We want to build a walking exoskeleton for people with a spinal cord injury to use at home. It should stand them up from a chair, balance by itself and walk them around without crutches, so their hands stay free. A helper is nearby but shouldn't have to hold anyone up. Users slide across from a wheelchair, so it has to let them in from the side.

The numbers: users up to 100 kg, with 390 to 450 mm from hip to knee and 400 to 460 mm from knee to ankle, set by the helper without swapping parts. It walks at 0.25 m/s on flat indoor floors and has to get through a door with 800 mm clear. It should rise from a 500 mm seat. Keep the machine itself under 100 kg, because we load it into a van up a ramp. Our chargers are for packs of 50.4 V nominal, so stay with that. We want four hours of mixed use, and you can plan on 230 W on average. User and helper each need a stop button in reach, and if someone presses one or the power goes, the legs must not fold under the user.

We'll make about 200 a year. We have our own machining and sheet metal shop, and regular suppliers for castings, forgings, extrusions, plastic mouldings, composites, 3D printing, rubber, foam, sewing, springs, painting and plating, circuit boards and cable sets. Motors, gears, bearings and sensors can come from catalogues.

## Design

## What the user's weight does to the legs

I budget 83 kg for the machine. With a 100 kg user that is 183 kg, or 1,800 N. Three cases size the legs.

- **Rising.** Each foot carries 898 N. With the feet drawn back and the trunk leaning 49 degrees, I estimate that the centre of mass lies 262 mm behind the knees. That is 235 Nm per knee, or about 220 Nm after the lower leg's own weight. With the longest thigh it is about 245 Nm.
- **One leg, at the hip.** The weight hangs about 95 mm inside the abduction axis: 1,800 N x 0.095 m = 171 Nm, plus the leg's own weight, so about 200 Nm.
- **One leg, in the thigh.** The thigh's link runs outside the user, 210 mm from the middle: 1,800 x 0.21 = 380 Nm, less about 30 Nm for the leg's weight. This bends it sideways at every step.

## Standing without hands: the layout

| Question | Chosen | Weighed against it | Why that loses |
|---|---|---|---|
| Driven axes per leg | six | four, with crutches | the foot can't be placed and tilted freely, so the hands must balance |
| Hip flexion and knee | motor beside the gear, with a belt | motor in line behind the gear | it reaches 76 mm out from the gear's mounting face instead of 31; the hips grow from about 670 to 760 mm in an 800 mm door |
| Ankle | two ball-screw cylinders behind the calf | two more strain wave gears | 2.4 kg each, before motors, at the end of a swinging leg |
| Limb length | sliding plates, clamped | sets of fixed links | the helper would have to swap parts |

The abduction and rotation drives lie behind the user, and their axes cross 185 mm behind the hip line, which keeps those two drives away from under the user and from the sides; the flexion drive lies beside the hip. The price is that the machine's hip shifts sideways as the leg turns: 185 x sin 8° = 26 mm at a walking toe-out of 8 degrees. Cuffs and padding must take that up.

For the transfer the legs turn 20 degrees out and the knee supports swing 90 degrees forward.

## Twelve drives

All eight upper drives use one frameless motor, 85 x 23 mm (1.4 Nm lasting, 4 Nm peak), and a size 32 strain wave gear with a crossed roller bearing. I take 0.75 as efficiency, or 0.71 with a belt.

| Axis | Needed | Rated / peak | Ratio | Motor at peak | Brake holds |
|---|---|---|---|---|---|
| Hip abduction | about 200 Nm | 150 / 350 Nm | 160 | 2.9 Nm | 320 Nm |
| Hip rotation | little when upright | 95 / 180 Nm | 100 | 2.4 Nm | 200 Nm |
| Hip flexion | under 150 Nm, rising | 115 / 250 Nm | 120 | 2.9 Nm | 240 Nm |
| Knee | 220 to 245 Nm, rising | 135 / 310 Nm | 150 | 2.9 Nm | 300 Nm |

The knee's small pulley has 24 teeth and the hip's 30, both against 36, so the knee is geared lower.

Each ankle cylinder gives 1,130 N lasting and 3,000 N at peak: 1.6 Nm x 2π x 0.9 / 3 mm lead. Pitch has 75 Nm rated and 190 Nm peak; on its shortest lever of 84 mm the peak takes 2,260 N. The oblique axis, which slopes 30 degrees to the sole, has 35 and 90 Nm; on its shortest lever of 63 mm the peak takes 1,430 N. The outer cylinder also acts about the pitch axis. If both peaks oppose each other, the inner one would need up to about 3.9 kN, so the control must not ask for that.

On one leg, 190 Nm lets the centre of pressure go 105 mm ahead of the ankle (190 / 1,800), although the sole reaches 218 mm.

## Links that slide and still carry 350 Nm

Each limb is an arm on the upper joint and a plate that slides on it and holds it between two lips. Four M6 screws clamp it, and a 5 mm index pin gives steps of 10 mm. If the clamps slipped, the pin would see 1,800 N / 19.6 mm² = 92 MPa in shear.

The thigh's arm is 17 mm thick at its hub and 20 mm over its ribs. The shank's arm bears less and is 14 mm.

## Feet that feel the floor

Each foot stands on four 2 kN load cells between two plates. Even all 1,800 N on one cell stays in range. The cells stand on rubber and the upper plate has a keel, so that flexing plates bend the cells little.

## Pieces and how they are made

At 200 machines a year, metal is cut from stock. The glossy shells are different: thin and curved both ways, they would be slow to cut, so they are moulded in aluminium tools, although each of the 22 shapes is needed only 200 times a year.

| Pieces | Material | Process | What it asks of the shape |
|---|---|---|---|
| Pelvis plate, spine, hip, thigh and shank links, ankle crosses, heel blocks, upper soles | 7075-T6 | milled, anodised | rounded pocket corners, open sides |
| Motor and actuator housings, motor caps, guide tubes | 6061-T6 | turned, then milled or drilled | bores in line |
| Shafts, stub axles, push tubes | 42CrMo4 | turned, blackened | keyways and flats milled after |
| Back plate, lumbar brace, knee plates, strap clamps | 6061-T6 | laser-cut, drilled where needed | flat outlines |
| Thigh cuffs | 6061-T6 | laser-cut, rolled | one radius |
| Backrest, battery tray, wings | 5052-H32 | laser-cut, bent | straight bends |
| Leg, hip and heel covers, pelvis cover, belt guards | PC-ABS | injection moulded | 2.5 mm walls (guards 2), 1° draft, 2° on sliding sleeves |
| Hood, battery housing | ABS | sheet, bent hot | bends in one direction |
| Controller case, heel cups | PA12 | sintered | no draft needed |
| Pads, straps, treads | foam, fabric, rubber | moulded or cut | – |

Bought: motors, gears, brakes, ball screws, bearings, encoders, load cells, battery, computer, fans, buckles.

## Power, stopping and cables

Four hours at 230 W is 920 Wh. A 14S4P pack of 18 Ah holds 50.4 x 18 = 907 Wh and weighs 4.9 kg. A fifth string of cells would add about 1.2 kg; cells of 5 Ah in place of 4.5 must go in instead: 50.4 x 20 = 1,008 Wh, or 4.4 hours when new; how far ageing eats into that has to be worked out.

Every axis has a spring-applied brake. The two stop buttons, on the hood behind and on the hand controller, lie in series. Either makes the computer set both feet down. One second later the power board cuts the drives by itself and all brakes close.

One bundle of 12 wires, 7.1 mm thick and carrying 18 A, runs down each leg from driver to driver. It passes through 17 mm tubes in the hollow hip and knee gears and has slack at each length adjuster.

## Building and servicing it

1. Close the motors and ankle actuators.
2. Fit drives, drivers and encoders to the pelvis and leg plates.
3. Hang the hips and thighs; fit the hips' top covers and the thighs' inner covers; then hang shanks, ankles and upper soles, and thread the cables.
4. Close the other leg covers; add cuffs, knee supports, lower soles and foot straps.
5. Build the back unit on the spine.
6. Zero the joints with the machine hanging in a stand.

The battery comes out through a door with two screws.

## Check against the brief

- **Balance, hands free:** not shown. Axes, load cells and inertial unit are in the model; the control has to be written and tested.
- **100 kg user:** hip and knee torques met at peak. In walking the abduction drive carries its 200 Nm about half the time, which heats it like a steady 200 / √2 = 141 Nm, of 150 rated. That, the ankle with both its axes loaded, and the strength are to be tested. I estimate 242 MPa in the shank's arm at a cover screw's thread, against a fatigue limit of about 249 for a load that rises from zero at each step. This is the thinnest margin.
- **Limb lengths:** met, 380 to 460 and 390 to 470 mm.
- **Side entry:** missed as drawn, and to be tested with users. They must slide over the thigh's link, whose cover rises to about 80 mm above the hip line, and pass in front of the padded wing beside the trunk, which reaches forward almost to the hip line. The hip line itself lies about 80 mm above the seat, so that is a climb of 160 mm, not a slide. The thigh's link on the entry side must open, so that users come in ahead of the hip's flexion drive and then push back past it to the lumbar pad, about 130 mm; how the link locks, stays stiff and carries its cable across has to be worked out.
- **0.25 m/s:** to be tested. A 300 mm step takes 1.2 s; the knee bends and straightens 45 degrees, 75 deg/s on average, of 140 available.
- **800 mm door:** met standing, at about 670 mm over the hips with 8 degrees of toe-out. Walking, missed if each step brings the weight right over the foot, 90 mm from the middle: 670 + 2 x 90 = 850 mm. A gait that sways at most 50 mm a side, which leaves 15 mm free at each doorpost, has to be worked out. The swinging knee reaches further out; to be tested.
- **500 mm seat:** missed for long shins. The seat must stand about 60 mm higher than the shank is long, so 500 mm serves shanks to 440 mm; 460 mm needs 520. A question to the buyer: may these users' chair be raised by 20 mm? If not, hips and knees must bend further.
- **Under 100 kg:** to be weighed again once the changes are in. The budget is 83.4 kg; my count of parts, with twelve brakes, comes nearer 91 kg. That leaves 9 kg for the opening link, the stronger knee brakes and the power reserve. The model has no wheels for the van's ramp; a trolley has to be designed. At 91 kg the loads above rise by about 4%, which the drives' peaks and the load cells still cover; the abduction drive's steady load reaches 147 of 150 Nm, and passes 150 at about 94 kg: if the changes add more than 3 kg, that drive needs a higher rating. The shank's arm would then see about 252 MPa, just past its fatigue limit. It must grow from 14 to 17 mm, for about 252 x (14 / 17)² = 171 MPa; its inner cover and the knee bracket have to make room. The limit is for bare metal; how far anodising lowers it must be tested.
- **50.4 V:** met, 14 cells x 3.6 V.
- **Four hours:** missed by a few minutes, 907 / 230 = 3.9 h. Walking without a pause lasts about 47 minutes, an estimate.
- **Stop buttons:** met, one for each person: the helper's on the hood, about 1.5 m above the floor when standing, the user's on the belt in front.
- **Legs don't fold:** met at rest; to be tested in motion. The hip and knee brakes hold more than the torques needed above, and each ankle cylinder's 1.3 Nm brake holds 1.3 x 2π / 3 mm = 2,700 N, against 2,260 N at the pitch axis's peak. The knee's brake has only about a fifth in hand over 245 Nm, though, and must also catch a user who is moving. A 3 Nm brake must replace it, to hold 3 x 150 = 450 Nm; belt, gear and the room under the cover have to be checked for it. A step takes 1.2 s, yet a stop cuts the drives after 1 s: the delay must match the time a lifted foot needs. If the battery fails in mid-step, the locked machine can still tip, and with the user it weighs 190 kg, too much for a helper to hold. A power reserve of its own must keep computer and drives running until both feet are down; its size has to be worked out, and it adds weight.

Other weak spots: on one leg at the longest setting the links give about 6.5 degrees sideways (estimate), which the control must correct; if tests show that it can't, the links must be stiffer. The hip rotation encoder has 1 mm under its cover, which must give it more room. In each upper sole, one M4 thread breaks into the end of an M5 hole; that heel cup screw must move.

The model below has none of these changes yet. I hold back its release for the side entry, the seat height, the shank's arm, the knee's brake, the gait in doors, the stop's delay, the power reserve and the cells.

design.py (build123d, millimetres) builds the pieces and their assembly, and ends with product, the parts list, where each made piece names the folder of its shop programs. Its other words: bodies: what moves as one, the first standing still; joins: how the copies of a body hold; joints: a tree, each at 0 in the pose drawn; loops: pins that close a linkage; couples: gears, screws, belts and cables; order: each copy with the way it comes from, and how far; show: about six seconds of the product at work; carries: the load of its use; yearly: how many are made in a year; spec: the ratings, loads, sizes and flows of such a product; drives: what moves each axis; tools: tool points with their payload; balances: it walks, flies, swims or balances; harnesses: wires and cables with their ends, holds and runs, cut to length. Part 1 of 6:

FILE: design.py
"""Self-balancing personal exoskeleton: two legs of six driven axes each, a pelvis and a back unit."""

import functools
import math
from bisect import bisect
from collections import defaultdict
from itertools import accumulate

from build123d import *


# ---------------------------------------------------------------- Skeleton and pose
PIVOT_X, PIVOT_Y = 95, 185  # where abduction and rotation axes meet, from the middle of the hip line
THIGH, THIGH_RANGE = 410, (380, 460)
SHANK, SHANK_RANGE = 410, (390, 470)  # it rises from a seat that stands 60 higher than the shank is long
FOOT_X, ANKLE_HEIGHT, OBLIQUE = 90, 140, 30
TOE_OUT, TOE_OUT_ABOUT = 5, 80
ABDUCTION, ROTATION, FLEXION, KNEE = -2.5, 19, 90, 87  # seated
RANGES = {"hip abduction": (-10, 17), "hip rotation": (-10, 20), "hip flexion": (-17, 135), "knee": (0, 110), "ankle pitch": (-9, 25), "oblique ankle": (-18, 18)}
SIDES = {"left": 1, "right": -1}

# ---------------------------------------------------------------- Fastenings and fits
PITCH = {3: 0.5, 4: 0.7, 5: 0.8, 6: 1, 8: 1.25, 10: 1.5}
CORE = {3: 2.5, 4: 3.3, 5: 4.2, 6: 5, 8: 6.8, 10: 8.5}
CLEAR = {3: 3.4, 4: 4.5, 5: 5.5, 6: 6.6, 8: 9, 10: 11}
HEAD = {3: 5.5, 4: 7, 5: 8.5, 6: 10, 8: 13}
SEAT = {3: 6.5, 4: 8, 5: 9.5, 6: 11, 8: 14.5}
LEAD_IN, SLIP, GRIP, NIP = 0.5, 0.03, 0.01, 0.02  # chamfer; a pilot's play; a bearing journal's oversize; a bearing seat's undersize (N7)
INSERT_D, INSERT_L, RIVET_D, WASHER_T, DOWEL_HOLE = 5, 6, 5, 1.6, 5.98  # a 6 m6 dowel is pressed in

# ---------------------------------------------------------------- Strain wave unit, size 32; z = 0 is its mounting face
GEAR_R, GEAR_L, GEAR_PILOT, OUTPUT_D, OUTPUT_Z = 60, 32, 90, 80, -40
CASE_CIRCLE, OUTPUT_CIRCLE = 106, 62
HEAD_R, HEAD_SCREWS, HEAD_T = 51, 7, 5  # the joint encoder's read head
BELT_HEAD_ANGLE, COAXIAL_HEAD_ANGLE = 36, 55
STOP_R, STOP_W, STOP_T, STOP_PITCH, SHOULDER = 52, 10, 13, 15, 45  # stop blocks on the case meet radial shoulders of the driven link, just past its range
STOP_BLOCKS = {"Rotation stop block": (9.5, 19.5), "Flexion stop block": (12.5, 16.5), "Knee stop block": (9.5, 14.5)}  # degrees from its two screws to its two ends
ROTATION_STOP, FLEXION_STOP, KNEE_STOP = STOP_BLOCKS
OVERRUN = 1  # degrees past a range that the covers leave free
#        block, the angle midway between its screws, -1 if it lies upside down
STOPS = {"hip abduction": [(FLEXION_STOP, 97.5, -1), (ROTATION_STOP, -97.5, -1)], "hip rotation": [(ROTATION_STOP, 97.5, -1), (ROTATION_STOP, -97.5, -1)],
         "hip flexion": [(KNEE_STOP, 67.5, 1), (FLEXION_STOP, -7.5, 1)], "knee": [(KNEE_STOP, 112.5, 1), (KNEE_STOP, -7.5, 1)]}
TUBE_D, TUBE_BORE, INPUT_D, INPUT_END, INPUT_BEARING, SUPPORT_Z = 20, 17, 25, 28, (25, 37, 7), -17.5
CASE_O_RING, DOG_D = (92, 1.5), 2.5

# ---------------------------------------------------------------- Joint motor; z = 0 is its mounting face
MOTOR_R, MOTOR_L, MOTOR_PILOT, MOTOR_CIRCLE, CAP_CIRCLE, CAP_Z = 46, 39.5, 32, 72, 91, -42
CAP_D, CAP_FLATS, CAP_T, CAP_LAND, CAP_GROOVE = 97, 91, 5, 10, (63, 82)  # the housing ends in a land of the cap's outline; the groove clears the winding
CAP_PLAY = 0.08  # the cap's pilot in the stator's seat, H7/f7
STATOR_D, STATOR_BORE, STACK, ROTOR_BORE = 85, 62, (-34, -11), 52
ROTOR_HUB_BORE, ROTOR_HUB_SEAT, ROTOR_HUB_WALL, ROTOR_HUB_LIP = 24, 12, 3, 1.5
SHAFT_D, HUB_END, TAIL_D, TAIL_END, MOTOR_BEARING, REAR_BEARING_Z = 12, 24, 10, CAP_Z - 10, (12, 24, 6), CAP_Z + 4
KEY, KEY_Z, KEYWAY = (4, 10), 12.5, 7.8  # DIN 6885: width and length, start, and the keyway's floor from the axis
BRAKE_D, BRAKE_L, BRAKE_CIRCLE = 68, 16, 58
ENCODER_CIRCLE, ENCODER_T, MAGNET_D, MAGNET_T = 32, 4.5, 6, 2.5
LEAD_ANGLE, LEAD_Z, LEAD_GAP = 135, STACK[0] - 2.5, 10

# ---------------------------------------------------------------- Belt stage, HTD 5M
BELT_PITCH, BELT_WIDTH, BELT_BACK, BELT_Z, CENTRES = 5, 15, 2, 12, 112.5
HIP_TEETH, KNEE_TEETH, GEAR_TEETH, GROOVE_D, GROOVE_DEPTH = 30, 24, 36, 3.2, 2.1  # the knee lifts the user, and is geared lower
GUARD_TOP, GUARD_WALL, GUARD_SCREWS = 31, 2, [(56, 13), (56, -13)]

# ---------------------------------------------------------------- Links
PLATE_T, PLATE_HALF, RIB_T, RIB_TOP, LIP_H = 10, 46, 5, 22, 12
SEAT_T, MOTOR_SEAT = 20, 14  # a coaxial drive's plate, and the level of its motor
FLANK_X, FLANK_Y = (28, 40, 161), (46.5, 51)  # beside a belt stage, where the motor weakens the plate: start above and below it, end
HIP_FLANK_Y, HIP_FLANK_TOP, HIP_FLANK_START = 56, 26, -10
WIRE_HOLE, WIRE_HOLE_D = (66, 39), 13
ARM_HALF, HUB_R, ARM_IN, ARM_HUB, ARM_OUT, ARM_STEP, ARM_END = 38, 44, -52, -38, -32, 86, 222
THIGH_ARM_IN, THIGH_ARM_RUNOUT = -55, [(88, ARM_HALF), (98, 32), (108, 32)]  # the thicker hub of a thigh's arm runs out on its rails
THIGH_RIB_TOP, THIGH_RIBS = -58, [(-20, 37), (20, 37), (60, 23, 20), (88, 23)]  # on both sides of the cable's groove
ARM_GROMMET, GROMMET_D, GROMMET_T, BUNDLE_D = 98, 14, 6, 7.1
MOUNT_T, GUARD_TIE, RIB_TIE = 4, 44.5, 125
SLIDE_CLEAR, CLAMP_Y, CLAMPS, LOCK_AT, LOCK_STEP, TRAVEL = 88, 20, (16, 36), 36, 10, 80
LOCK_KNOB, LOCK_HEIGHTS, LENGTH_LOCK, KNEE_LOCK = 12, {"thigh": 46, "shank": 63}, (10, 1, 5), (12, 1.5, 6)  # index plungers: thread, pitch, pin
ARM_COVER_SCREW, ARM_END_SCREW, ARM_BRACKET_SCREW = (79, 30), (208, 33), (64, 28)
COVER_PAD, DRUM_SCREW = (148, 39), (-53, 0)
HIP_X = 257  # the hip plate's inner face
KNEE_X = HIP_X + ARM_OUT
ANKLE_X = KNEE_X + ARM_OUT
HIP_ARM_START, HIP_ARM_HALF, HIP_ARM_HIGH = 62, 22, 38
HIP_ARM_END = HIP_X - PIVOT_X
HIP_BOLTS, HIP_DOWELS = [(a, b) for a in (-13, 13) for b in (-28, 0, 28)], [(0, -20), (0, 20)]
HIP_COVER_SCREWS = [(71, 0), (150, 0)]
ROTATION_Z, SHELF_T, UPRIGHT_Y, UPRIGHT_T = -14, 16, 91, 16
PELVIS_Y = PIVOT_Y + UPRIGHT_Y + UPRIGHT_T - ARM_HUB
NECK_HALF, SPINE_Z = 50, (110, 190)
SPINE_MID = sum(SPINE_Z) / 2
SPINE_BOLTS, SPINE_PINS = [(x, z) for x in (-38, 38) for z in (122, 178)], [(-38, SPINE_MID), (38, SPINE_MID)]
PELVIS_WIRE_HOLE, PELVIS_LEAD_HOLE, PELVIS_COVER_SCREWS = (76, 20), (-29, 0), [(0, 148), (0, -148), (100, 42), (100, -42)]

# ---------------------------------------------------------------- Boards
BOARD_T, LOW_SPACER, HIGH_SPACER = 1.6, 5, 14
DRIVER_SIZE, DRIVER_HOLES = (76, 56), [(u, v) for u in (-34, 34) for v in (-10, 10)]
FOOT_BOARD_SIZE, FOOT_BOARD_HOLES, FOOT_BOARD_Y, FOOT_SPACER = (64, 44), [(-28, 0), (28, 0)], -110, 3
POWER_SIZE, POWER_HOLES = (150, 100), [(u, v) for u in (-70, 0, 70) for v in (-45, 45)]
PELVIS_BOARD, HIP_BOARD, THIGH_BOARD, SHANK_BOARD = 10, 118, 202, 97
DRIVER_SOCKETS = {"J1": (-26, -1), "J2": (3, -1), "J3": (16, 1), "J4": (-31, 1), "J5": (-18.2, 1), "J6": (2.5, 1), "J7": (-7.2, 1)}  # along the board, and which edge
FOOT_SOCKETS = {"J1": (12, 1), "J2": (-12, 1), "J3": (22, -1), "J4": (-22, -1), "J5": (-6, -1)}
POWER_SOCKETS = {"J1": (-62, -35), "J2": (62, -8), "J3": (62, -35), "J4": (-62, -3), "J5": (-62, 16), "J6": (-63, 31), "J7": (-42, 40), "J8": (12, 40), "J9": (-24, 40), "J10": (-13, 40),
                 "J11": (38, 40), "J12": (24, 40)}
ENCODER_PINS, HAND_PINS = ["+5V", "GND", "SCK", "MISO", "MOSI"], ["+5V", "GND", "HAND_CAN_H", "HAND_CAN_L"]
PINS = {"bus": [*["+48V"] * 4, "CAN_H", "ENABLE", *["GND"] * 4, "CAN_L", "GND"], "motor": ["W", "V", "U"], "brake": ["BRAKE_48V", "BRAKE_LOW"], "foot": ["+5V", "GND", "CAN_H", "CAN_L"],
        "motor encoder": [*ENCODER_PINS, "MOTOR_CS", "WINDING_T"], "joint encoder": [*ENCODER_PINS, "JOINT_CS"],
        "battery": ["GND", "BAT"], "charger": ["GND", "CHARGE"], "power button": ["STANDBY", "SWITCHED"], "computer": ["LOGIC", "LOGIC", "GND", "GND"], "fan": ["+12V", "GND"],
        "stop": ["+12V", "STOP_LOOP"], "hand": [*HAND_PINS, "STOP_LOOP", "RUN"], "dump": ["DUMP_48V", "DUMP_LOW"],
        "control": ["LEFT_CAN_H", "LEFT_CAN_L", "RIGHT_CAN_H", "RIGHT_CAN_L", "K1_ON", "K2_ON", "COILS", "RUN_SENSE", "CHARGE_SENSE", "BUTTON_SENSE", "KEEP_ON", *HAND_PINS]}
BLADE_FUSES, BUS_PEGS = [(-45.6, -26.25), (47, -3.5), (47, -30.5)], [(-5.36, -23.42), (5.34, -23.42)]  # holes for the pegs of the fuse holders and of a Micro-Fit 43045-1200

# ---------------------------------------------------------------- Ankle
PAD_T, STUB_PILOT, STUB_D, STUB_FLANGE, STUB_CIRCLE, STUB_FILLET, CROSS_GAP = 14, 30, 25, 49, 39, 0.6, 7
ANKLE_BEARING, CUP_W, CUP_RIB, SHIELD_D, SHIELD_T = (25, 47, 15), 11.5, 3, 46.5, 1.5  # two 32005 X, back to back against a rib
CROSS_WIDE, CROSS_R, CROSS_BAR, CROSS_LUG = 35, 30, 16, 11
HEEL_WALL, HEEL_HALF, HEEL_TOP, HEEL_REAR, ANKLE_HEAD_R = 125, 38, 38, 146, 31
HEEL_BOLTS, LEVER_BOLTS, HEEL_COVER_SCREWS = [(x, y) for x in (-31, 31) for y in (72, 136)], [(131, -46), (104, -92)], [(-32, -62), (-32, -82)]
SHANK_RIBS = (34, 160, 13, 30, 10)  # on the plate's inner face: from, to, inner and outer edge, height
EYE_HALF, EYE_HEIGHT = 12.5, 276
OUTER_EYE, INNER_EYE = (236, 100), (154, 95)  # upper eyes of the roll and the pitch actuator, across and behind the shank
CROSS_EYE, LEVER_EYE = (78, 94, 34), (114, 106.5, -75)  # lower eyes, on the cross and on the heel; each has a lever of 98 about its own axis
LEVER_T, LEVER_ARM, JAW_GAP, JAW_T = 12, 26, 34, 12  # the lever's jaws meet ramps on the cross just past the oblique range
CALF_SCREWS, CALF_DOWELS, CALF_DEPTH, PIN_SUNK = (202, 226, 250), (188, 238), 16, 10
CYLINDER_R, CYLINDER_CIRCLE, CYLINDER_Z, CAP_FACE = 28, 50, (-101, -40), -25  # the brake lies between housing and cap
SMALL_STATOR, SMALL_STACK, NUT_TOP, NUT_D, SLEEVE_D, SLEEVE_FLATS = (44, 26), (-73, -45), -105, 24, 14, 12
NUT_L, NOSE_L, SCREW_D, SCREW_LEAD, THRUST_BEARING, THRUST_Z = 26, 7, 12, 3, (10, 30, 14), -99
COLLAR_L, BUFFER_T, BUSH_L, GUIDE_KEY = 12, 3, 12, (4, 1.5)
EYE_R, EYE_T, EYE_BALL, EYE_RING, ACTUATOR_LEADS = 16, 8, 19, 24, (18.5, 16)  # the lead holes' radius and angle
LEAD_BUSH, BRAKE_BUSH, BRAKE_LEAD_HOLE, BRAKE_LEAD_D = (4.2, 5, 22), (2.5, 3.1, 12), (25, 0), 3.2
ROD_D, ROD_END_REACH = 18, 28
RODS, STROKES = {"Pitch": 118, "Roll": 144}, {"Pitch": 58, "Roll": 114}  # push tubes' lengths; the pitch stroke ends on its buffers half a degree past the range

# ---------------------------------------------------------------- Foot
TREAD_T, LOWER_SOLE_T, CELL_T, UPPER_SOLE_T, INSOLE_T, SKIRT_T = 5, 6, 14, 10, 3, 3
CELL_Z = -ANKLE_HEIGHT + TREAD_T + LOWER_SOLE_T
SOLE_TOP = CELL_Z + CELL_T + UPPER_SOLE_T
SOLE_HALF, HEEL_SOLE_HALF = 72, 63
SOLE = [(48, -218, 36), (SOLE_HALF, -178, 30), (SOLE_HALF, -40, 200), (HEEL_SOLE_HALF, 60, 200), (HEEL_SOLE_HALF, 155, 20)]
CELLS, CELL_D = [(42, -170), (-42, -170), (36, 106), (-36, 106)], 32
CELL_PAD_T, CELL_WEB, CELL_PAD_D, CELL_COLLAR_D, CELL_HOLE, CELL_SLEEVE_D = 2, 4, 30, 24, 16, 11  # each cell stands on rubber, so that the soles can flex without bending it
KEEL, KEEL_T, KEEL_STEPS = [(12, -64, 8), (22, -10, 60), (22, 56, 20), (15, 88, 20), (15, 146, 8)], 10, {-44: 3, -22: 6}  # under the upper sole, it carries the forefoot back to the heel block, and runs out in steps
TOE_STRAP_Y, INSTEP_STRAP_Y, SKIRT_SCREWS, FOOT_WIRE_HOLE = -145, -98, (90, 128), (-48, 74)
ARCH_SCREW_Y, TOE_SCREW_X = 10, 23
SKIRT_LIP, SKIRT_BUSH, FOOT_LEAD_D = 0.8, 8, 2.2
ANCHOR_T, ANCHOR_SLOT, LOOP_T = 2, 12, 1  # each foot strap is sewn to a loop of webbing round the bar of a steel anchor
CUP_Y, CUP_R, CUP_SCREWS = -15, 70, (90, 125, 160)

# ---------------------------------------------------------------- Back unit; heights from the hip line
BACK_Y, BACK_T, BACK_HALF, BACK_Z, BACK_SPLIT, BOX_R, SIDE_T = 230, 6, 167, (194, 582), 402, 54, 3
BOX_Y, BOX_REAR = BACK_Y + BOX_R, BACK_Y + 2 * BOX_R
SIDE_EDGE_SCREWS, LUG_Z = (225, 340, 455, 570), (230, 385, 420, 574)
FAN, FAN_T, FAN_HOLES, FANS = 60, 15, 50, (440, 504)
CHARGE_SOCKET_Z, POWER_BUTTON_Z, STOP_BUTTON_Z = 360, 328, 555
BATTERY, TRAY_Z, TRAY_T, DOOR_T = (230, 156, 78), 228, 2, 3
BATTERY_STOP, BATTERY_PAD = (14, 20, 13), (100, 30, 20)
TRAY_SCREWS, DOOR_SCREWS = [(x, z) for x in (-122.2, 122.2) for z in (250, 366)], [(-138, 308), (138, 308)]
POWER_BOARD_AT, COMPUTER_AT, IMU_AT, DUMP_AT = (50, 465), (-80, 465), (-70, 548), (118, 556)  # seen from behind
DUMP, DUMP_HOLES = (80, 30, 14), [(-35, 0), (35, 0)]
BACK_TIES = {"upper feed tie": (145, 402, 90), "lower feed tie": (145, 258, 90), "floor feed tie": (80, 210, 0), "side cord tie": (159, 380, 90), "upper cord tie": (159, 470, 90), "top cord tie": (125, 528, 0), "panel tie": (-95, 400, 0), "fan tie": (-25, 526, 0), "stop tie": (62, 545, 90)}
COMPUTER, FLANGE_T, COMPUTER_HOLES, IMU_HOLES = (96, 72, 30), 3, [(u, v) for u in (-42, 42) for v in (-42, 42)], [(-17, 0), (17, 0)]
REST_Y, REST_T, REST_BOTTOM, REST_KINK, REST_LEAN, REST_BEND = 114, 4, -68, 172, 17, 8
REST_HALF, REST_WIDEST = 100, 122  # behind the lumbar pad it is narrow, for the hips' covers to swing past
REST_SCREWS, POST_SCREWS = [(-50, 569), (50, 569)], [(0, 528), (0, 566)]
BRACE_T, BRACE_ROOT_SCREWS, BRACE_SCREWS = 12, [(0, 122), (0, 158), (0, 182)], [(0, -40), (0, 45), (0, 130)]
HEADREST_Z, HEADREST_HALF, HEADREST_SCREWS = (586, 892), 100, [(x, z) for x in (-45, 45) for z in (690, 830)]
CONTROLLER_WIRE_HOLE, CORD_D, CORD_GROMMET, CORD_Z = (252, 262), 3.8, 8.5, 8
BATTERY_SOCKET, BATTERY_DATA = (-12, 62), (-40, 62)
COMPUTER_SOCKETS = {"power": (30, 1, 7.4, 7.4), "control": (10, 1, 20.4, 4.4), "inertial unit": (-12, 1, 6.6, 4.4), "battery": (20, -1, 6.6, 4.4)}  # along the edge, which edge, width, height
RAIL_X, RAIL_Z = 132, (350, 520)
WING_T, WING_BEND, WING_ANGLE, WING_X, WING_ROOT, WING_SCREWS = 6, 9, 76, 156, (206, 342), [(x, z) for x in (118, 138) for z in (232, 318)]

# ---------------------------------------------------------------- Covers, cuffs and restraints
WALL, SEAM, DRUM_R, CAP_R, SPLIT = 2.5, 0.2, 66, 61, 5
BOSS_D, BOSS_FLOOR, DRAFT, SLEEVE_DRAFT, SHUT_OFF = 12, 3.5, 1, 2, 3
#              x, rear, front, inner, outer, fullness, widest line
THIGH_COVER = [(-66, -66, 66, -68, 43, 5, SPLIT), (8, -66, 66, -68, 43, 5, SPLIT), (66, -59, 71, -68, 44, 5, SPLIT), (112, -56, 76, -68, 46, 5, SPLIT),
               (160, -56, 79, -66, 48, 5, SPLIT), (205, -56, 79, -51, 48, 5, SPLIT), (252, -56, 77, -34, 48, 5, SPLIT)]
SHANK_COVER = [(-42, -42, 42, -14, 52, 4, SPLIT), (6, -42, 42, -14, 52, 4, SPLIT), (55, -47, 45, -16, 57, 4, SPLIT), (115, -53, 50, -24, 62, 4.5, SPLIT),
               (170, -56, 57, -33, 65, 5, SPLIT), (262, -56, 58, -33, 65, 5, SPLIT)]
ARM_SPLIT = ARM_OUT + SPLIT
#              x, front, rear, inner, outer, fullness, widest line
THIGH_SLEEVE = [(22, -62, 54, -63, 34, 5, ARM_SPLIT), (60, -68, 52, -63, 32, 5, ARM_SPLIT), (95, -71, 51, -61, 22, 5, ARM_SPLIT),
                (128, -71, 51, -59, 11, 5, ARM_SPLIT), (218, -71, 51, -59, 11, 5, ARM_SPLIT)]
SHANK_SLEEVE = [(22, -60, 54, -68, 39, 5, ARM_SPLIT), (70, -59, 52, -68, 37, 5, ARM_SPLIT), (100, -55, 51, -63, 32, 5, ARM_SPLIT),
                (128, -52, 51, -59, 28, 5, ARM_SPLIT), (218, -52, 51, -59, 28, 5, ARM_SPLIT)]
LEAD_NOTCH = (112, 138, 42)  # from, to, height
HIP_COVER_X, HIP_COVER_EDGE, HIP_COVER_CORNER = (189, 300), 18, 45
CUFF_AT, CUFF_R, CUFF_T, LINER_T = (200, 22, -68), 90, 6, 5  # an open saddle under the thigh; its strap closes the inner side and the front
CUFF_BRACKET_T, CUFF_BRACKET_SCREWS, CUFF_SEAT, CUFF_SCREW_STEP = 14, (100, 123, 142), (140, 238), 20
CUFF_NECK_R, CUFF_WINDOW = 12, 120  # the bracket's inside corner, and where its slanted edge comes through the cover
CUFF = [(0, 58), (45, 70), (90, 74), (130, 56), (162, 30)]  # along the curve, half width
STRAP_T, STRAP_W, THIGH_STRAP_DROP, THIGH_STRAP_TAILS = 1.5, 50, 160, (150, 140)  # it closes round a thigh of up to 700 girth
HOOK_T, HOOK_THROAT = 3, 9
CLAMP_W, CLAMP_T, STRAP_CLAMP, BELT_CLAMP = 18, 3, (50, [(0, -14), (0, 14)]), (76, [(0, -26), (0, 0), (0, 26)])  # length, screws
BAR_Y, BAR_W, BAR_H, BAR_END, BAR_HINGE, BAR_LOCK, BRACKET_T, BAR_SWING, HINGE_SUNK = -95, 14, 15.6, -173, 2, -38, 16, 90, 9
KNEE_PLATE, KNEE_PLATE_T, KNEE_PLATE_SCREWS = (22, 165, -205, -66), 4, (-155, -95)
KNEE_PAD_T, KNEE_PAD_R, KNEE_PAD_ROOT = 20, 100, -180
KNEE_WING, WING_HINGE, WING_FOLD = [(0, -91, 91), (80, -91, 91), (110, -88, 88), (123, -78, 78), (128, -64, 64)], 18, 65
CALF_STRAP_AT, CALF_STRAP_WRAP, CALF_STRAP_FLAT, RING_TAB = 12, 56, 2, (50, 22)  # the tab: under the pad, and beside it
BELT_T, LEFT_BELT_R, ANKLE_PAD_T = 5, 100, 10
BELT_HEIGHT, LEFT_BELT_AT, RIGHT_BELT_AT = 285, 16, 104  # along the wing
LEFT_BELT, LEFT_BELT_LEAD, LEFT_BELT_TWIST = [(0, 50), (140, 50), (280, 42), (400, 34)], 40, 28  # length and half width
BELT_TAIL_AT, BELT_TAIL_L, BELT_TAIL_FLAT = 240, 290, 125  # webbing, sewn on the left belt's outside
RIGHT_BELT, RIGHT_BELT_R, RIGHT_BELT_LEAD, RIGHT_BELT_DROP = [(0, -38, 38), (40, -38, 38), (95, -30, 30), (129, -26, 26)], 90, 80, 58
SWIVEL_T, SWIVEL_ARM, SWIVEL_BUSH, SWIVEL_PIN_R, SWIVEL_SWING = 4, 32, (10, 4.2), 17, 66
CONTROLLER, CONTROLLER_SCREWS, JOYSTICK_AT, HAND_STOP_AT = (120, 48, 18), [(x, y) for x in (-50, 50) for y in (-16, 16)], 28, -8
INSTEP_STRAP = [(0, -12.5, 12.5), (132, -12.5, 12.5), (144, -10, 10), (150, -5, 5)]
INSTEP_FLAP = [(0, -22, 22), (30, -32, 32), (60, -36, 36), (90, -28, 28)]
ANKLE_PAD, ANKLE_PAD_CURL = [(0, -50, 30), (12, -80, 60), (40, -88, 84), (90, -88, 92), (130, -62, 92), (170, -24, 80), (190, -10, 60), (198, 5, 40)], 96
HEADREST = [(0, -84, 84, 0, 32, 4, 0), (60, -94, 94, 0, 42, 4, 0), (140, -100, 100, 0, 42, 4.5, 0), (240, -99, 99, 0, 40, 4.5, 0), (306, -95, 95, 0, 36, 4.5, 0)]
BACK_CUSHION = [(0, -130, 130, 0, 26, 6, 0), (140, -130, 130, 0, 28, 6, 0), (270, -130, 130, 0, 34, 5, 0), (345, -124, 124, 0, 44, 4, 0), (414, -98, 98, 0, 48, 4, 0)]
LUMBAR_PAD = [(0, -148, 148, 0, 48, 4, 0), (60, -148, 148, 0, 46, 4, 0), (150, -140, 140, 0, 36, 4.5, 0), (238, -130, 130, 0, 28, 5, 0)]
WING_PAD = [(38, 175, 335, 0, 28, 3.5, 0), (100, 160, 338, 0, 32, 3.5, 0), (150, 158, 295, 0, 32, 3.5, 0), (205, 165, 240, 0, 26, 3.5, 0)]
TOE_PAD = [(-58, -38, 38, 0, 14, 4, 0), (0, -44, 44, 0, 16, 4, 0), (58, -42, 42, 0, 16, 4, 0)]
DORSAL_LAND, DORSAL_T, DORSAL_L, DORSAL_NOTCH, DORSAL_SLOT = 22, 15, 272, (192, 23), (155, 175, 18)


# ================================================================ Features
ORIGIN = [(0, 0)]
CUT = Mode.SUBTRACT


def polar(r, angle):
    return r * math.cos(math.radians(angle)), r * math.sin(math.radians(angle))


def circle_of(d, count, start=0):
    return [polar(d / 2, start + 360 * k / count) for k in range(count)]


def both(points):
    """The points, and their mirror images across the x axis."""
    return [(x, s * y) for x, y in points for s in (1, -1)]


def symmetric(half):
    """A closed outline from its side above the x axis."""
    return [*half, *((x, -y, *r) for x, y, *r in reversed(half))]


def outline(points):
    """A face through corners (x, y) or (x, y, radius)."""
    face = Face(Wire.make_polygon([p[:2] for p in points]))
    for x, y, r in (p for p in points if len(p) > 2):
        face = face.fillet_2d(r, [face.vertices().sort_by_distance((x, y, 0))[0]])
    return face if face.normal_at().Z > 0 else -face


def lobe(r, rest):
    """A link's outline: a round end about the origin, tangents, and corners given above the x axis."""
    x, y = rest[0][:2]
    touch = polar(r, math.degrees(math.atan2(y, x) + math.acos(r / math.hypot(x, y))))
    corners = symmetric([touch, *rest])
    face = Face(Wire([*(Edge.make_line(a[:2], b[:2]) for a, b in zip(corners, corners[1:])), Edge.make_three_point_arc(corners[-1], (-r, 0), touch)]))
    for x, y, radius in (p for p in corners if len(p) > 2):
        face = face.fillet_2d(radius, [face.vertices().sort_by_distance((x, y, 0))[0]])
    return face if face.normal_at().Z > 0 else -face


def prism(shape, z0, z1, on=Plane.XY, mode=Mode.ADD):
    """Extrudes a face, or an outline's corners, between two heights over a plane."""
    face = outline(shape) if isinstance(shape, list) else shape
    extrude(on.offset(z0) * face, z1 - z0, dir=on.z_dir, mode=mode)


def rectangle(x0, x1, y0, y1, r=0):
    return [(x, y, r) if r else (x, y) for x, y in ((x0, y0), (x1, y0), (x1, y1), (x0, y1))]


def block(x0, x1, y0, y1, z0, z1, r=0, on=Plane.XY, mode=Mode.ADD):
    prism(rectangle(x0, x1, y0, y1, r), z0, z1, on, mode)


def rods(d, z0, z1, at=ORIGIN, on=Plane.XY):
    return [on * Solid.make_cylinder(d / 2, abs(z1 - z0), Plane((x, y, min(z0, z1)))) for x, y in at]


def boss(d, z0, z1, at=ORIGIN, on=Plane.XY):
    add(rods(d, z0, z1, at, on))


def bore(d, z0, z1, at=ORIGIN, on=Plane.XY):
    add(rods(d, z0, z1, at, on), mode=CUT)


def cone(d0, z0, d1, z1, at=ORIGIN, on=Plane.XY):
    add([on * Solid.make_cone(d0 / 2, d1 / 2, abs(z1 - z0), Plane((x, y, z0), z_dir=(0, 0, z1 - z0))) for x, y in at], mode=CUT)


def seat(d, mouth, floor, at=ORIGIN, on=Plane.XY):
    """A bore that takes a pilot or a bearing, with its lead-in."""
    bore(d, mouth, floor, at, on)
    cone(d + 2 * LEAD_IN, mouth, d, mouth + math.copysign(LEAD_IN, floor - mouth), at, on)


def tap(m, mouth, end, at=ORIGIN, on=Plane.XY):
    """A blind thread, drilled three pitches deeper."""
    bore(m, mouth, end, at, on)
    bore(CORE[m], mouth, end + math.copysign(3 * PITCH[m], end - mouth), at, on)


def counterbore(m, mouth, head, end, at=ORIGIN, on=Plane.XY):
    bore(CLEAR[m], mouth, end, at, on)
    bore(SEAT[m], mouth, head, at, on)


def countersink(m, mouth, end, at=ORIGIN, on=Plane.XY):
    """For ISO 10642."""
    bore(CLEAR[m], mouth, end, at, on)
    cone(2.24 * m, mouth, CLEAR[m], mouth + math.copysign(2.24 * m - CLEAR[m], end - mouth) / 2, at, on)


def slot(w, a, b, z0, z1, on=Plane.XY, mode=CUT):
    """A slot along x between the centres a and b."""
    block(a[0], b[0], a[1] - w / 2, a[1] + w / 2, z0, z1, on=on, mode=mode)
    add(rods(w, z0, z1, [a, b], on), mode=mode)


def drafted(shape, z0, z1, way=-1, on=Plane.XY, angle=DRAFT):
    """A solid over a face, an outline's corners or a circle (diameter, x, y), that narrows (-1) or widens (1) by the draft on its way from z0 to z1."""
    more = way * abs(z1 - z0) * math.tan(math.radians(angle))
    if isinstance(shape, tuple):
        return on * Solid.make_cone(shape[0] / 2, shape[0] / 2 + more, abs(z1 - z0), Plane((*shape[1:], z0), z_dir=(0, 0, z1 - z0)))
    face = outline(shape) if isinstance(shape, list) else shape
    start = face if way < 0 else Face(face.outer_wire().offset_2d(more, Kind.INTERSECTION))
    low, high = (z0, z1)[::-way]
    start = start if start.normal_at().Z * (high - low) > 0 else -start
    return on * Solid.extrude_taper(Pos(0, 0, low) * start, (0, 0, high - low), angle)


def screw_bosses(face, top, at, on=Plane.XY, within=None, play=0):
    """Bosses from a link's face out to a cover's skin, with wells for the screw heads. play: more room, for screws that stand far apart."""
    out = math.copysign(1, top - face)
    bosses = [drafted((BOSS_D + play, *p), face, top, 1, on) for p in at]
    add([b.intersect(within).solids()[0] for b in bosses] if within else bosses)
    add([drafted((SEAT[4] + play, *p), face + BOSS_FLOOR * out, top + 10 * out, 1, on) for p in at], mode=CUT)
    bore(CLEAR[4] + play, face, top, at, on)


def turned(profile, mode=Mode.ADD):
    """Revolves corners (radius, z) about the z axis."""
    revolve(Plane.XZ * outline(profile), Axis.Z, mode=mode)


def ring(bore_d, d, z0, z1):
    with BuildPart() as part:
        turned(rectangle(bore_d / 2, d / 2, z0, z1))
    return part.part


def other_hand(part, about=Plane.XZ):
    return part.mirror(about)


SIDE_VIEW = Plane((0, 0, 0), (0, 1, 0), (1, 0, 0))  # (y, z), along x
REAR_VIEW = Plane((0, 0, 0), (0, 0, 1), (0, 1, 0))  # (z, x), along y


def swapped(points):
    return [(b, a) for a, b in points]


# ================================================================ Sculpted bodies and bent sheet
def section(x, y0, y1, z0, z1, n, mid, slope, side, tilt=0.0):
    """The outline across X at x: y0 to y1 wide at height mid, z0 to z1 high. n: 2 an ellipse, 6 nearly square. Both halves lean in from mid by slope, and along X by tilt."""
    y, half, edges = (y0 + y1) / 2, (y1 - y0) / 2, []
    for high in (z1 - mid, z0 - mid):
        if abs(high) < 1e-6:
            edges.append(Edge.make_line((x, y1, mid), (x, y0, mid)))
            continue
        lean = min(slope * abs(high), 0.6 * half)
        turns = [k * math.pi / 400 for k in range(401)]
        rise = [abs(math.sin(t)) ** (2 / n) if 0 < k < 400 else 0 for k, t in enumerate(turns)]
        fine = [Vector(x + tilt * abs(high) * r, y + (half - lean * r) * math.copysign(abs(math.cos(t)) ** (2 / n), math.cos(t)), mid + high * r) for t, r in zip(turns, rise)]
        run = [0, *accumulate((b - a).length for a, b in zip(fine, fine[1:]))]
        spots = [(bisect(run, s := run[-1] * k / 12) - 1, s) for k in range(1, 12)]
        points = [fine[0], *(fine[i] + (fine[i + 1] - fine[i]) * ((s - run[i]) / (run[i + 1] - run[i])) for i, s in spots), fine[-1]]
        ways = [Vector(way * tilt * abs(high), -lean, way * high).normalized() * (run[-1] / 12) for way in (1, -1)]
        edges.append(Edge.make_spline(points, ways, parameters=list(range(13)), scale=False))
    return Wire([edges[side < 0], Edge.make_line((x, y0, mid), (x, y1, mid))] if side else edges)


def rounded(s, depth, how):
    """Rows that close the end s over depth: a barrel about z, or a cushion's "soft" end with that corner radius."""
    x, y0, y1, z0, z1, n, mid = s
    y, out = (y0 + y1) / 2, []
    for f in (0.12, 0.2, 0.3, 0.4, 0.5, 0.6, 0.7, 0.8, 0.87, 0.93, 0.97, 0.99, 1):
        fy, fz = (f, 1 - (1 - f) ** 4 * 1.3) if how == "barrel" else (1 - (1 - f) * abs(depth) / (y1 - y), 1 - (1 - f) ** 2 * 0.9)
        out.append((x + depth * (1 - math.sqrt(1 - f * f)), y + (y0 - y) * fy, y + (y1 - y) * fy, mid + (z0 - mid) * fz, mid + (z1 - mid) * fz, n, mid))
    return out


def even(rows, step=15):
    """Rows at even steps, on curves that pass through the given ones and never overshoot them."""
    steps = [math.hypot(b[0] - a[0], max(abs(v - u) for u, v in zip(a[1:5], b[1:5]))) for a, b in zip(rows, rows[1:])]
    rates = [[(v - u) / h for u, v in zip(a, b)] for a, b, h in zip(rows, rows[1:], steps)]
    slopes = [rates[0], *([2 * p * q / (p + q) if p * q > 0 else 0 for p, q in zip(a, b)] for a, b in zip(rates, rates[1:])), rates[-1]]
    out, count = [], min(max(round(sum(steps) / step), 16), 44)
    for i in range(count):
        s, k = i * sum(steps) / (count - 1), 0
        while k < len(steps) - 1 and s > steps[k]:
            s, k = s - steps[k], k + 1
        t, h = s / steps[k], steps[k]
        out.append([(1 + 2 * t) * (1 - t) ** 2 * a + t * (1 - t) ** 2 * h * p + t * t * (3 - 2 * t) * b + t * t * (t - 1) * h * q for a, b, p, q in zip(rows[k], rows[k + 1], slopes[k], slopes[k + 1])])
    return out


def laid(rows, wall, start, end, step):
    if wall:
        slope = lambda k, i: (rows[min(k + 1, len(rows) - 1)][i] - rows[max(k - 1, 0)][i]) / (rows[min(k + 1, len(rows) - 1)][0] - rows[max(k - 1, 0)][0])
        rows = [(r[0], *(r[i] + wall * math.hypot(1, slope(k, i)) * (1 if i % 2 else -1) for i in range(1, 5)), *r[5:]) for k, r in enumerate(rows)]
    for way, how in ((1, start), (-1, end)):
        first, rest = (rows[0], rows[1:]) if way > 0 else (rows[-1], rows[-2::-1])
        first = (first[0] + way * (wall if how else -bool(wall)), *first[1:])
        rows = ((rounded(first, way * max(how[0] - wall, 1), how[1]) if how else [first]) + rest)[::way]
    return even(rows, step)


def body(rows, wall=0.0, start=None, end=None, side=0, draft=0.0, step=15):
    """A smooth solid along X through rows (x, y0, y1, z0, z1, n, mid). With wall: the room inside. side: 1 or -1 gives the half above or below mid."""
    rows = [(*r[:6], r[6] + side * (-1 if wall else SEAM)) for r in laid(rows, wall, start, end, step)]
    slope = math.tan(math.radians(draft))
    tilt = lambda x: slope * max(x / rows[0][0], 0) * bool(start and side)  # the draft of a half shell's round end
    return Solid.make_loft([section(*r, slope, side, tilt(r[0])) for r in rows])


def cushion(rows, corner):
    return body(rows, start=(corner, "soft"), end=(corner, "soft"), draft=3, step=10)


def allowance(angle, radius, t):
    """The length of flat that a bend takes."""
    return math.radians(abs(angle)) * (radius + t * (0.38 if radius <= t else 0.43 if radius <= 3 * t else 0.5))


def fold_places(t, bends):
    """Where the flat lies before each of the bends (start, angle, radius) across x, and after the last; and the bends' axes."""
    places, axes = [Location()], []
    for x, angle, radius in bends:
        centre = Pos(x, 0, t + radius if angle > 0 else -radius)
        axes.append(Axis(centre.position, (0, -angle, 0)))
        places.append(places[-1] * centre * Rot(0, -angle, 0) * centre.inverse() * Pos(-allowance(angle, radius, t), 0, 0))
    return places, axes


def folded(blank, t, bends):
    """A blank that lies on z = 0, bent across x."""
    places, axes = fold_places(t, bends)
    starts, ends = [-2000, *(x + allowance(a, r, t) for x, a, r in bends)], [*(b[0] for b in bends), 2000]
    flats = [Compound(blank.intersect(Solid.make_box(b - a, 4000, 100, Plane((a, -2000, -50)))).solids()) for a, b in zip(starts, ends)]
    with BuildPart() as part:
        add([solid.moved(place) for place, flat in zip(places, flats) for solid in flat.solids()])
        for place, flat, axis, (x, angle, _) in zip(places, flats, axes, bends):
            add([Solid.revolve(face, abs(angle), axis).moved(place) for face in flat.faces().filter_by(Axis.X) if abs(face.center().X - x) < 1e-4])
    return part.part


def rolled(rows, radius, t, curl=1000):
    """A band through rows (length, y0, y1) that leaves the origin along x and curls up to that inner radius; past the length curl it runs straight."""
    def at(u, y, r):
        a, on = min(u, curl) / (radius + t / 2), max(u - curl, 0)
        return r * math.sin(a) + on * math.cos(a), y, radius + t - r * math.cos(a) + on * math.sin(a)

    return Solid.make_loft([Wire.make_polygon([at(u, y0, radius), at(u, y1, radius), at(u, y1, radius + t), at(u, y0, radius + t)]) for u, y0, y1 in even(rows, 8)])


def band(rows, radius, t, first, last=0, corner=0):
    """A rolled band with flat ends of these lengths."""
    add(rolled(rows, radius, t))
    for length, (_, y0, y1), on in ((-first, rows[0], Plane.XY), (last, rows[-1], Plane(roll_end(rows, radius, t)))):
        if length:
            prism([(0, y1), (0, y0), *((length, y, corner) if corner else (length, y) for y in (y0, y1))], 0, t, on)


def roll_end(rows, radius, t):
    return Pos(0, 0, radius + t) * Rot(0, -math.degrees(rows[-1][0] / (radius + t / 2)), 0) * Pos(0, 0, -radius - t)


# ================================================================ Standard parts
def make_screw(standard, m, length):
    r, tip, cap = m / 2, min(0.12 * m, 0.6), HEAD.get(m, 1.6 * m) / 2
    dome = [(r, 0), (0.95 * m, 0), (0.95 * m, 0.08 * m), (0.86 * m, 0.22 * m), (0.66 * m, 0.42 * m), (0.39 * m, 0.55 * m), (0, 0.55 * m)]
    head = {"ISO4762": [(r, 0), (cap, 0), (cap, 0.9 * m), (cap - 0.1 * m, m), (0, m)], "ISO7380": dome, "TAPPING": [(x, 1.5 * z) for x, z in dome],
            "ISO10642": [(r, -0.62 * m), (1.12 * m, 0), (0, 0)], "ISO4026": [(r, 0), (0, 0)]}[standard]
    key = {"ISO4762": 0.8, "ISO4026": 0.5}.get(standard, 0.63) * m
    with BuildPart() as part:
        turned([(0, -length), (r - tip, -length), (r, tip - length), *head])
        prism(circle_of(key / math.cos(math.pi / 6), 6), head[-1][1] - 0.45 * m, head[-1][1], mode=CUT)
    return part.part


def make_dog_screw():
    """ISO 4028 M4 x 12."""
    with BuildPart() as part:
        add(make_screw("ISO4026", 4, 10))
        boss(DOG_D, -12, -10)
    return part.part


def make_shoulder_screw(d, length, m, thread):
    """ISO 7379; its shoulder seats on z = 0."""
    with BuildPart() as part:
        turned([(0, -thread), (m / 2, -thread), (m / 2, 0), (d / 2 - 0.02, 0), (d / 2 - 0.02, length), (0.8 * d, length), (0.8 * d, length + 0.7 * d), (0, length + 0.7 * d)])
        prism(circle_of(0.58 * d, 6), length + 0.3 * d, length + 0.7 * d, mode=CUT)
    return part.part


def make_bearing(d, outside, width, outer):
    with BuildPart() as part:
        race, low, high = (d + 0.32 * (outside - d)) / 2, width / 2 - 1, width / 2 + 1
        if outer:
            turned([(race + 0.05, 0), (outside / 2, 0), (outside / 2, width), (race + 0.05, width), (race + 0.05, high), (race - 0.45, high), (race - 0.45, low), (race + 0.05, low)])
        else:
            turned(rectangle(d / 2, race, 0, width))
            turned(rectangle(race - 0.5, race + 1, low - 0.05, high + 0.05), CUT)
    return part.part


def make_dowel(d, length):
    with BuildPart() as part:
        turned([(0, 0), (d / 2 - 0.4, 0), (d / 2, 0.8), (d / 2, length - 0.8), (d / 2 - 0.4, length), (0, length)])
    return part.part


def make_nut(m, across, t):
    with BuildPart() as part:
        prism(circle_of(across / math.cos(math.pi / 6), 6), 0, t)
        bore(m, 0, t)
    return part.part


def make_rivet(grip):
    with BuildPart() as part:
        head = [(RIVET_D / 2, 0), (4.4, 0), (3.6, 1.5), (2, 2.6), (0, 3)]
        turned([*head, *((r, -grip - z) for r, z in reversed(head))])
    return part.part


def make_washer():
    return ring(6.4, 12, 0, WASHER_T)


def make_insert():
    return ring(4, INSERT_D, -INSERT_L, 0)


def make_spacer(length):
    return ring(3.2, 6, 0, length)


def make_magnet():
    with BuildPart() as part:
        boss(MAGNET_D, 0, MAGNET_T)
    return part.part


def grommet(d, t, cable):
    with BuildPart() as part:
        r, hole = d / 2, cable / 2
        turned([(hole, -1.5), (r + 2, -1.5), (r + 2, 0), (r, 0), (r, t), (r + 1, t), (r, t + 1.5), (hole, t + 1.5)])
    return part.part


def make_grommet():
    return grommet(GROMMET_D, GROMMET_T, BUNDLE_D)


def make_cord_grommet():
    return grommet(CORD_GROMMET, SIDE_T, CORD_D)


def make_tie_mount():
    with BuildPart() as part:
        block(-6, 6, -6, 6, 0, MOUNT_T, r=2)
        block(-2, 2, -6, 6, 1.2, 2.8, mode=CUT)
    return part.part


def plunger_body(m, _, pin):
    with BuildPart() as part:
        boss(m, -PLATE_T, 0)
        prism(circle_of(m + 5, 6), 0, 4)
        bore(pin + 0.04, -PLATE_T, 4)
    return part.part


def plunger_pin(d, top):
    with BuildPart() as part:
        r = LOCK_KNOB / 2
        turned([(0, -15.5), (d / 2 - 0.5, -15.5), (d / 2, -15), (d / 2, 4), (r - 2, 4), (r - 2, top - 5), (r, top - 4), (r, top, 1.5), (0, top)])
    return part.part


def make_plunger_body():
    return plunger_body(*KNEE_LOCK)


def make_plunger_pin():
    return plunger_pin(KNEE_LOCK[2], 16)


def make_thigh_lock_body():
    return plunger_body(*LENGTH_LOCK)


make_shank_lock_body = make_thigh_lock_body


def make_thigh_lock_pin():
    return plunger_pin(LENGTH_LOCK[2], LOCK_HEIGHTS["thigh"])


def make_shank_lock_pin():
    return plunger_pin(LENGTH_LOCK[2], LOCK_HEIGHTS["shank"])


# ================================================================ Strain wave unit with its encoder and stops
CASE_HOLES, OUTPUT_HOLES = circle_of(CASE_CIRCLE, 8, 22.5), circle_of(OUTPUT_CIRCLE, 8, 22.5)


def stop_holes(*middles):
    return [polar(STOP_R, a) for a in sorted({m + way * STOP_PITCH / 2 for m in middles for way in (1, -1)})]


def head_holes(r, angle):
    x, y = polar(r, angle)
    return [(x + dx, y + dy) for dx, dy in circle_of(2 * HEAD_SCREWS, 2, angle + 90)]

def case_threads(hollow):
    """(size, mouth, end, places) of the tapped holes in the gear's case; its maker taps those for the stops and the read head to order."""
    joints, head = (("hip flexion", "knee"), BELT_HEAD_ANGLE) if hollow else (("hip abduction", "hip rotation"), COAXIAL_HEAD_ANGLE)
    stops = stop_holes(*(s * middle for joint in joints for _, middle, _ in STOPS[joint] for s in (1, -1)))
    return [(5, 0, -10, CASE_HOLES), (5, -GEAR_L, 9 - GEAR_L, stops), (3, -GEAR_L, 7 - GEAR_L, both(head_holes(HEAD_R, head)))]


OUTPUT_THREADS = [(6, OUTPUT_Z, OUTPUT_Z + 13, OUTPUT_HOLES)]


def gear_case(hollow):
    """Circular spline and the outer ring of the crossed roller bearing."""
    with BuildPart() as part:
        pilot = (GEAR_PILOT - SLIP) / 2
        turned([(45, -GEAR_L), (GEAR_R, -GEAR_L), (GEAR_R, 0), (48, 0), (48, -1.15), (46, -1.15), (46, 0), (pilot, 0), (pilot, 1.8), (40.5, 1.8), (40.5, -12), (42.2, -12), (42.2, -19), (46.6, -23.4), (42.2, -27.8), (42.2, -28), (45, -28)])
        for m, mouth, end, at in case_threads(hollow):
            bore(m, mouth, end, at)
    return part.part


def gear_output(hollow):
    """Flexspline and the inner ring of the crossed roller bearing."""
    with BuildPart() as part:
        r, hole = (OUTPUT_D - SLIP) / 2, TUBE_D / 2 * hollow
        spigot = [(14, -18), (14, SUPPORT_Z), (INPUT_D / 2, SUPPORT_Z), (INPUT_D / 2, SUPPORT_Z + INPUT_BEARING[2]), (hole, SUPPORT_Z + INPUT_BEARING[2])] if hollow else [(0, -18)]
        turned([(hole, OUTPUT_Z), (r, OUTPUT_Z), (r, -27.8), (42.15, -27.8), (46.55, -23.4), (42.15, -19), (40.45, -19), (40.45, 0), (39.6, 0), (39.6, -18), *spigot])
        for m, mouth, end, at in OUTPUT_THREADS:
            bore(m, mouth, end, at)
    return part.part


def make_hollow_gear_case():
    return gear_case(True)


def make_hollow_flexspline():
    return gear_output(True)


def make_hollow_wave_generator():
    """It runs in two sealed bearings, the unit's own on the flexspline's spigot and a 6805 in the plate. Its maker drills the holes for the pulley's screws to order."""
    with BuildPart() as part:
        r, race, top = INPUT_D / 2, INPUT_BEARING[1] / 2, SUPPORT_Z + INPUT_BEARING[2]
        turned([(10.5, top + 0.5), (race - 2, top + 0.5), (race - 2, top), (race, top), (race, SUPPORT_Z), (22, SUPPORT_Z), (22, -11), (39.55, -11), (39.55, -1), (14, -1), (14, 2), (r, 2), (r, INPUT_END), (10.5, INPUT_END)])
        bore(DOG_D + 0.05, -r, r, [(0, BELT_Z + BELT_WIDTH / 2)], SIDE_VIEW)
    return part.part


def make_abduction_gear_case():
    return gear_case(False)


def make_abduction_flexspline():
    return gear_output(False)


def keyway(z0, z1):
    block(0, KEYWAY, -KEY[0] / 2, KEY[0] / 2, z0, z1, mode=CUT)


def make_abduction_wave_generator():
    with BuildPart() as part:
        near, far = MOTOR_SEAT - BELT_Z, MOTOR_SEAT - HUB_END
        turned([(SHAFT_D / 2, far), (9, far), (9, -11), (39.55, -11), (39.55, -1), (12, -1), (12, near), (SHAFT_D / 2, near)])
        keyway(far, near)
    return part.part


def make_case_o_ring():
    with BuildPart() as part:
        Torus(sum(CASE_O_RING) / 2, CASE_O_RING[1] / 2)
    return part.part


make_rotation_gear_case, make_rotation_flexspline, make_rotation_wave_generator = make_abduction_gear_case, make_abduction_flexspline, make_abduction_wave_generator


def make_output_seal():
    with BuildPart() as part:
        r = OUTPUT_D / 2
        turned([(r, -GEAR_L), (45, -GEAR_L), (45, -28), (43.5, -28), (43.5, -30.5), (41.5, -30.5), (41.5, -29), (r, -29)])
    return part.part


def make_joint_encoder_ring():
    return ring(OUTPUT_D + 0.02, 86, -37.5, -33)


def make_joint_encoder_head():
    with BuildPart() as part:
        block(-7, 7, -11, 11, 0, HEAD_T, r=2)
        countersink(3, HEAD_T, 0, both([(0, HEAD_SCREWS)]))
    return part.part


def stop_block(before, after):
    with BuildPart() as part:
        section = outline(rectangle(STOP_R - STOP_W / 2, STOP_R + STOP_W / 2, -STOP_T / 2, STOP_T / 2))
        revolve(Rot(0, 0, -STOP_PITCH / 2 - before) * (Plane.XZ * section), Axis.Z, before + STOP_PITCH + after)
        fillet(part.edges().filter_by(Axis.Z), 1.5)
        bore(CLEAR[5], -STOP_T, STOP_T, stop_holes(0))
    return part.part


def make_rotation_stop_block():
    return stop_block(*STOP_BLOCKS[ROTATION_STOP])


def make_flexion_stop_block():
    return stop_block(*STOP_BLOCKS[FLEXION_STOP])


def make_knee_stop_block():
    return stop_block(*STOP_BLOCKS[KNEE_STOP])


def make_cable_tube():
    with BuildPart() as part:
        r, hole = (TUBE_D - 0.06) / 2, TUBE_BORE / 2
        turned([(hole + 1, OUTPUT_Z), (r, OUTPUT_Z), (r, INPUT_END + 1), (hole + 1, INPUT_END + 1), (hole, INPUT_END), (hole, OUTPUT_Z + 1)])
    return part.part


# ================================================================ Joint motor
MOTOR_HOLES, CAP_HOLES, BRAKE_HOLES, ENCODER_HOLES = circle_of(MOTOR_CIRCLE, 4), circle_of(CAP_CIRCLE, 4, 22.5), circle_of(BRAKE_CIRCLE, 3, 15), circle_of(ENCODER_CIRCLE, 2, LEAD_ANGLE - 90)
BRAKE_Z = CAP_Z - BRAKE_L
BRAKE_THREADS = [(3, BRAKE_Z, BRAKE_Z + 7, ENCODER_HOLES)]


def cap_cuts(top, notch_top):
    """Eight flats, which clear the covers' screw bosses and leave the corners for the screws, and the notch for the stator's leads."""
    for turn in range(0, 360, 45):
        block(CAP_FLATS / 2, CAP_D, -CAP_D / 2, CAP_D / 2, CAP_Z, top, on=Plane.XY.rotated((0, 0, turn)), mode=CUT)
    block(STATOR_D / 2 - 5, CAP_D, -LEAD_GAP / 2, LEAD_GAP / 2, -MOTOR_L, notch_top, on=Plane.XY.rotated((0, 0, LEAD_ANGLE)), mode=CUT)


def make_motor_housing():
    with BuildPart() as part:
        pilot, r, race, land = (MOTOR_PILOT - SLIP) / 2, STATOR_D / 2, MOTOR_BEARING[1] / 2, CAP_LAND - MOTOR_L
        turned([(10, 4), (pilot - LEAD_IN, 4), (pilot, 4 - LEAD_IN), (pilot, 0), (MOTOR_R, 0), (MOTOR_R, land), (CAP_D / 2, land), (CAP_D / 2, -MOTOR_L), (r + LEAD_IN, -MOTOR_L), (r, LEAD_IN - MOTOR_L),
                (r, STACK[1]), (r - 2, STACK[1]), (r - 2, -6), (race + LEAD_IN, -6), (race, LEAD_IN - 6), (race, 2), (10, 2)])  # H7, for a 6901 that is bonded in
        bore(4, 0, -6, MOTOR_HOLES)
        tap(3, -MOTOR_L, 6.5 - MOTOR_L, CAP_HOLES)
        cap_cuts(land + 0.5, STACK[0])
    return part.part


def make_motor_cap():
    with BuildPart() as part:
        pilot, race, face = (STATOR_D - CAP_PLAY) / 2, MOTOR_BEARING[1] / 2, CAP_Z + CAP_T
        floor, mouth = REAR_BEARING_Z - 1, REAR_BEARING_Z + MOTOR_BEARING[2]
        turned([(10, CAP_Z), (CAP_D / 2, CAP_Z), (CAP_D / 2, -MOTOR_L), (pilot, -MOTOR_L), (pilot, face - LEAD_IN), (pilot - LEAD_IN, face), (14, face), (14, mouth),
                (race + LEAD_IN, mouth), (race, mouth - LEAD_IN), (race, floor), (10, floor)])  # H7: this 6901 floats on a wave washer
        turned(rectangle(CAP_GROOVE[0] / 2, CAP_GROOVE[1] / 2, -MOTOR_L, face), CUT)
        bore(CLEAR[3], CAP_Z, -MOTOR_L, CAP_HOLES)
        bore(3, CAP_Z, face, BRAKE_HOLES)
        cap_cuts(face, face)
    return part.part


def make_rotor_hub():
    """Bonded on the shaft against its collar; the rotor's ring is bonded on it against the lip. The rear bearing lies in its hollow."""
    with BuildPart() as part:
        (rear, front), r, hole = STACK, (ROTOR_BORE - 0.04) / 2, ROTOR_HUB_BORE / 2
        end, web, hollow = rear - ROTOR_HUB_LIP, front - ROTOR_HUB_SEAT, ROTOR_BORE / 2 - ROTOR_HUB_WALL
        turned([(hole + LEAD_IN, front), (r - LEAD_IN, front), (r, front - LEAD_IN), (r, rear), (ROTOR_BORE / 2 + ROTOR_HUB_LIP, rear), (ROTOR_BORE / 2 + ROTOR_HUB_LIP, end),
                (hollow, end), (hollow, web), (hole, web), (hole, front - LEAD_IN)])
    return part.part


SHAFT_THREAD = 10  # for the end screw


def make_braked_motor_shaft():
    with BuildPart() as part:
        end, journal, hub, tail, top = (SHAFT_D - SLIP) / 2, (SHAFT_D + GRIP) / 2, (ROTOR_HUB_BORE - 0.04) / 2, (TAIL_D - SLIP) / 2, HUB_END - 0.3
        web, rear = STACK[1] - ROTOR_HUB_SEAT, REAR_BEARING_Z + MOTOR_BEARING[2]
        turned([(0, top), (end - LEAD_IN, top), (end, top - LEAD_IN), (end, 3), (journal, 2.5), (journal, -4), (7.5, -4), (7.5, -8), (14, -8), (14, STACK[1]),
                (hub, STACK[1]), (hub, web + LEAD_IN), (hub - LEAD_IN, web), (7.5, web), (7.5, rear), (journal, rear), (journal, REAR_BEARING_Z), (tail, REAR_BEARING_Z - 1), (tail, TAIL_END), (0, TAIL_END)])
        slot(KEY[0], *KEY_ENDS, KEY_FLOOR, SHAFT_D, KEY_PLANE)
        block(TAIL_D / 2 - 1, TAIL_D, -5, 5, TAIL_END, CAP_Z, mode=CUT)
        tap(5, top, top - SHAFT_THREAD)
        bore(4.05, TAIL_END, TAIL_END + 5)
    return part.part


KEY_PLANE, KEY_FLOOR = Plane((0, 0, 0), (0, 0, 1), (1, 0, 0)), SHAFT_D / 2 - 2.5
KEY_ENDS = (KEY_Z + KEY[0] / 2, 0), (KEY_Z + KEY[1] - KEY[0] / 2, 0)
MAGNET_Z = BRAKE_Z + 0.5


def make_shaft_key():
    with BuildPart() as part:
        slot(KEY[0], *KEY_ENDS, KEY_FLOOR, KEY_FLOOR + KEY[0], KEY_PLANE, Mode.ADD)
    return part.part


def make_hub_spacer():
    return ring(SHAFT_D + 0.1, 15, 2, BELT_Z)


def make_end_washer():
    return ring(5.3, 15, 0, 1.2)


def make_wave_washer():
    """Drawn free, 1.3 high; the bearing presses it to 1."""
    with BuildPart() as part:
        waves = [(1.375 * k, math.sin(math.pi * k / 8) ** 2) for k in range(-9, 10)]
        with BuildSketch(Plane.XZ):
            with BuildLine():
                under, over = (Spline([(x, z + t) for x, z in waves]) for t in (0, 0.3))
                Line(under @ 0, over @ 0)
                Line(under @ 1, over @ 1)
            make_face()
        extrude(amount=13, both=True)
        turned(rectangle(20.5 / 2, 23.6 / 2, -1, 3), Mode.INTERSECT)
    return part.part
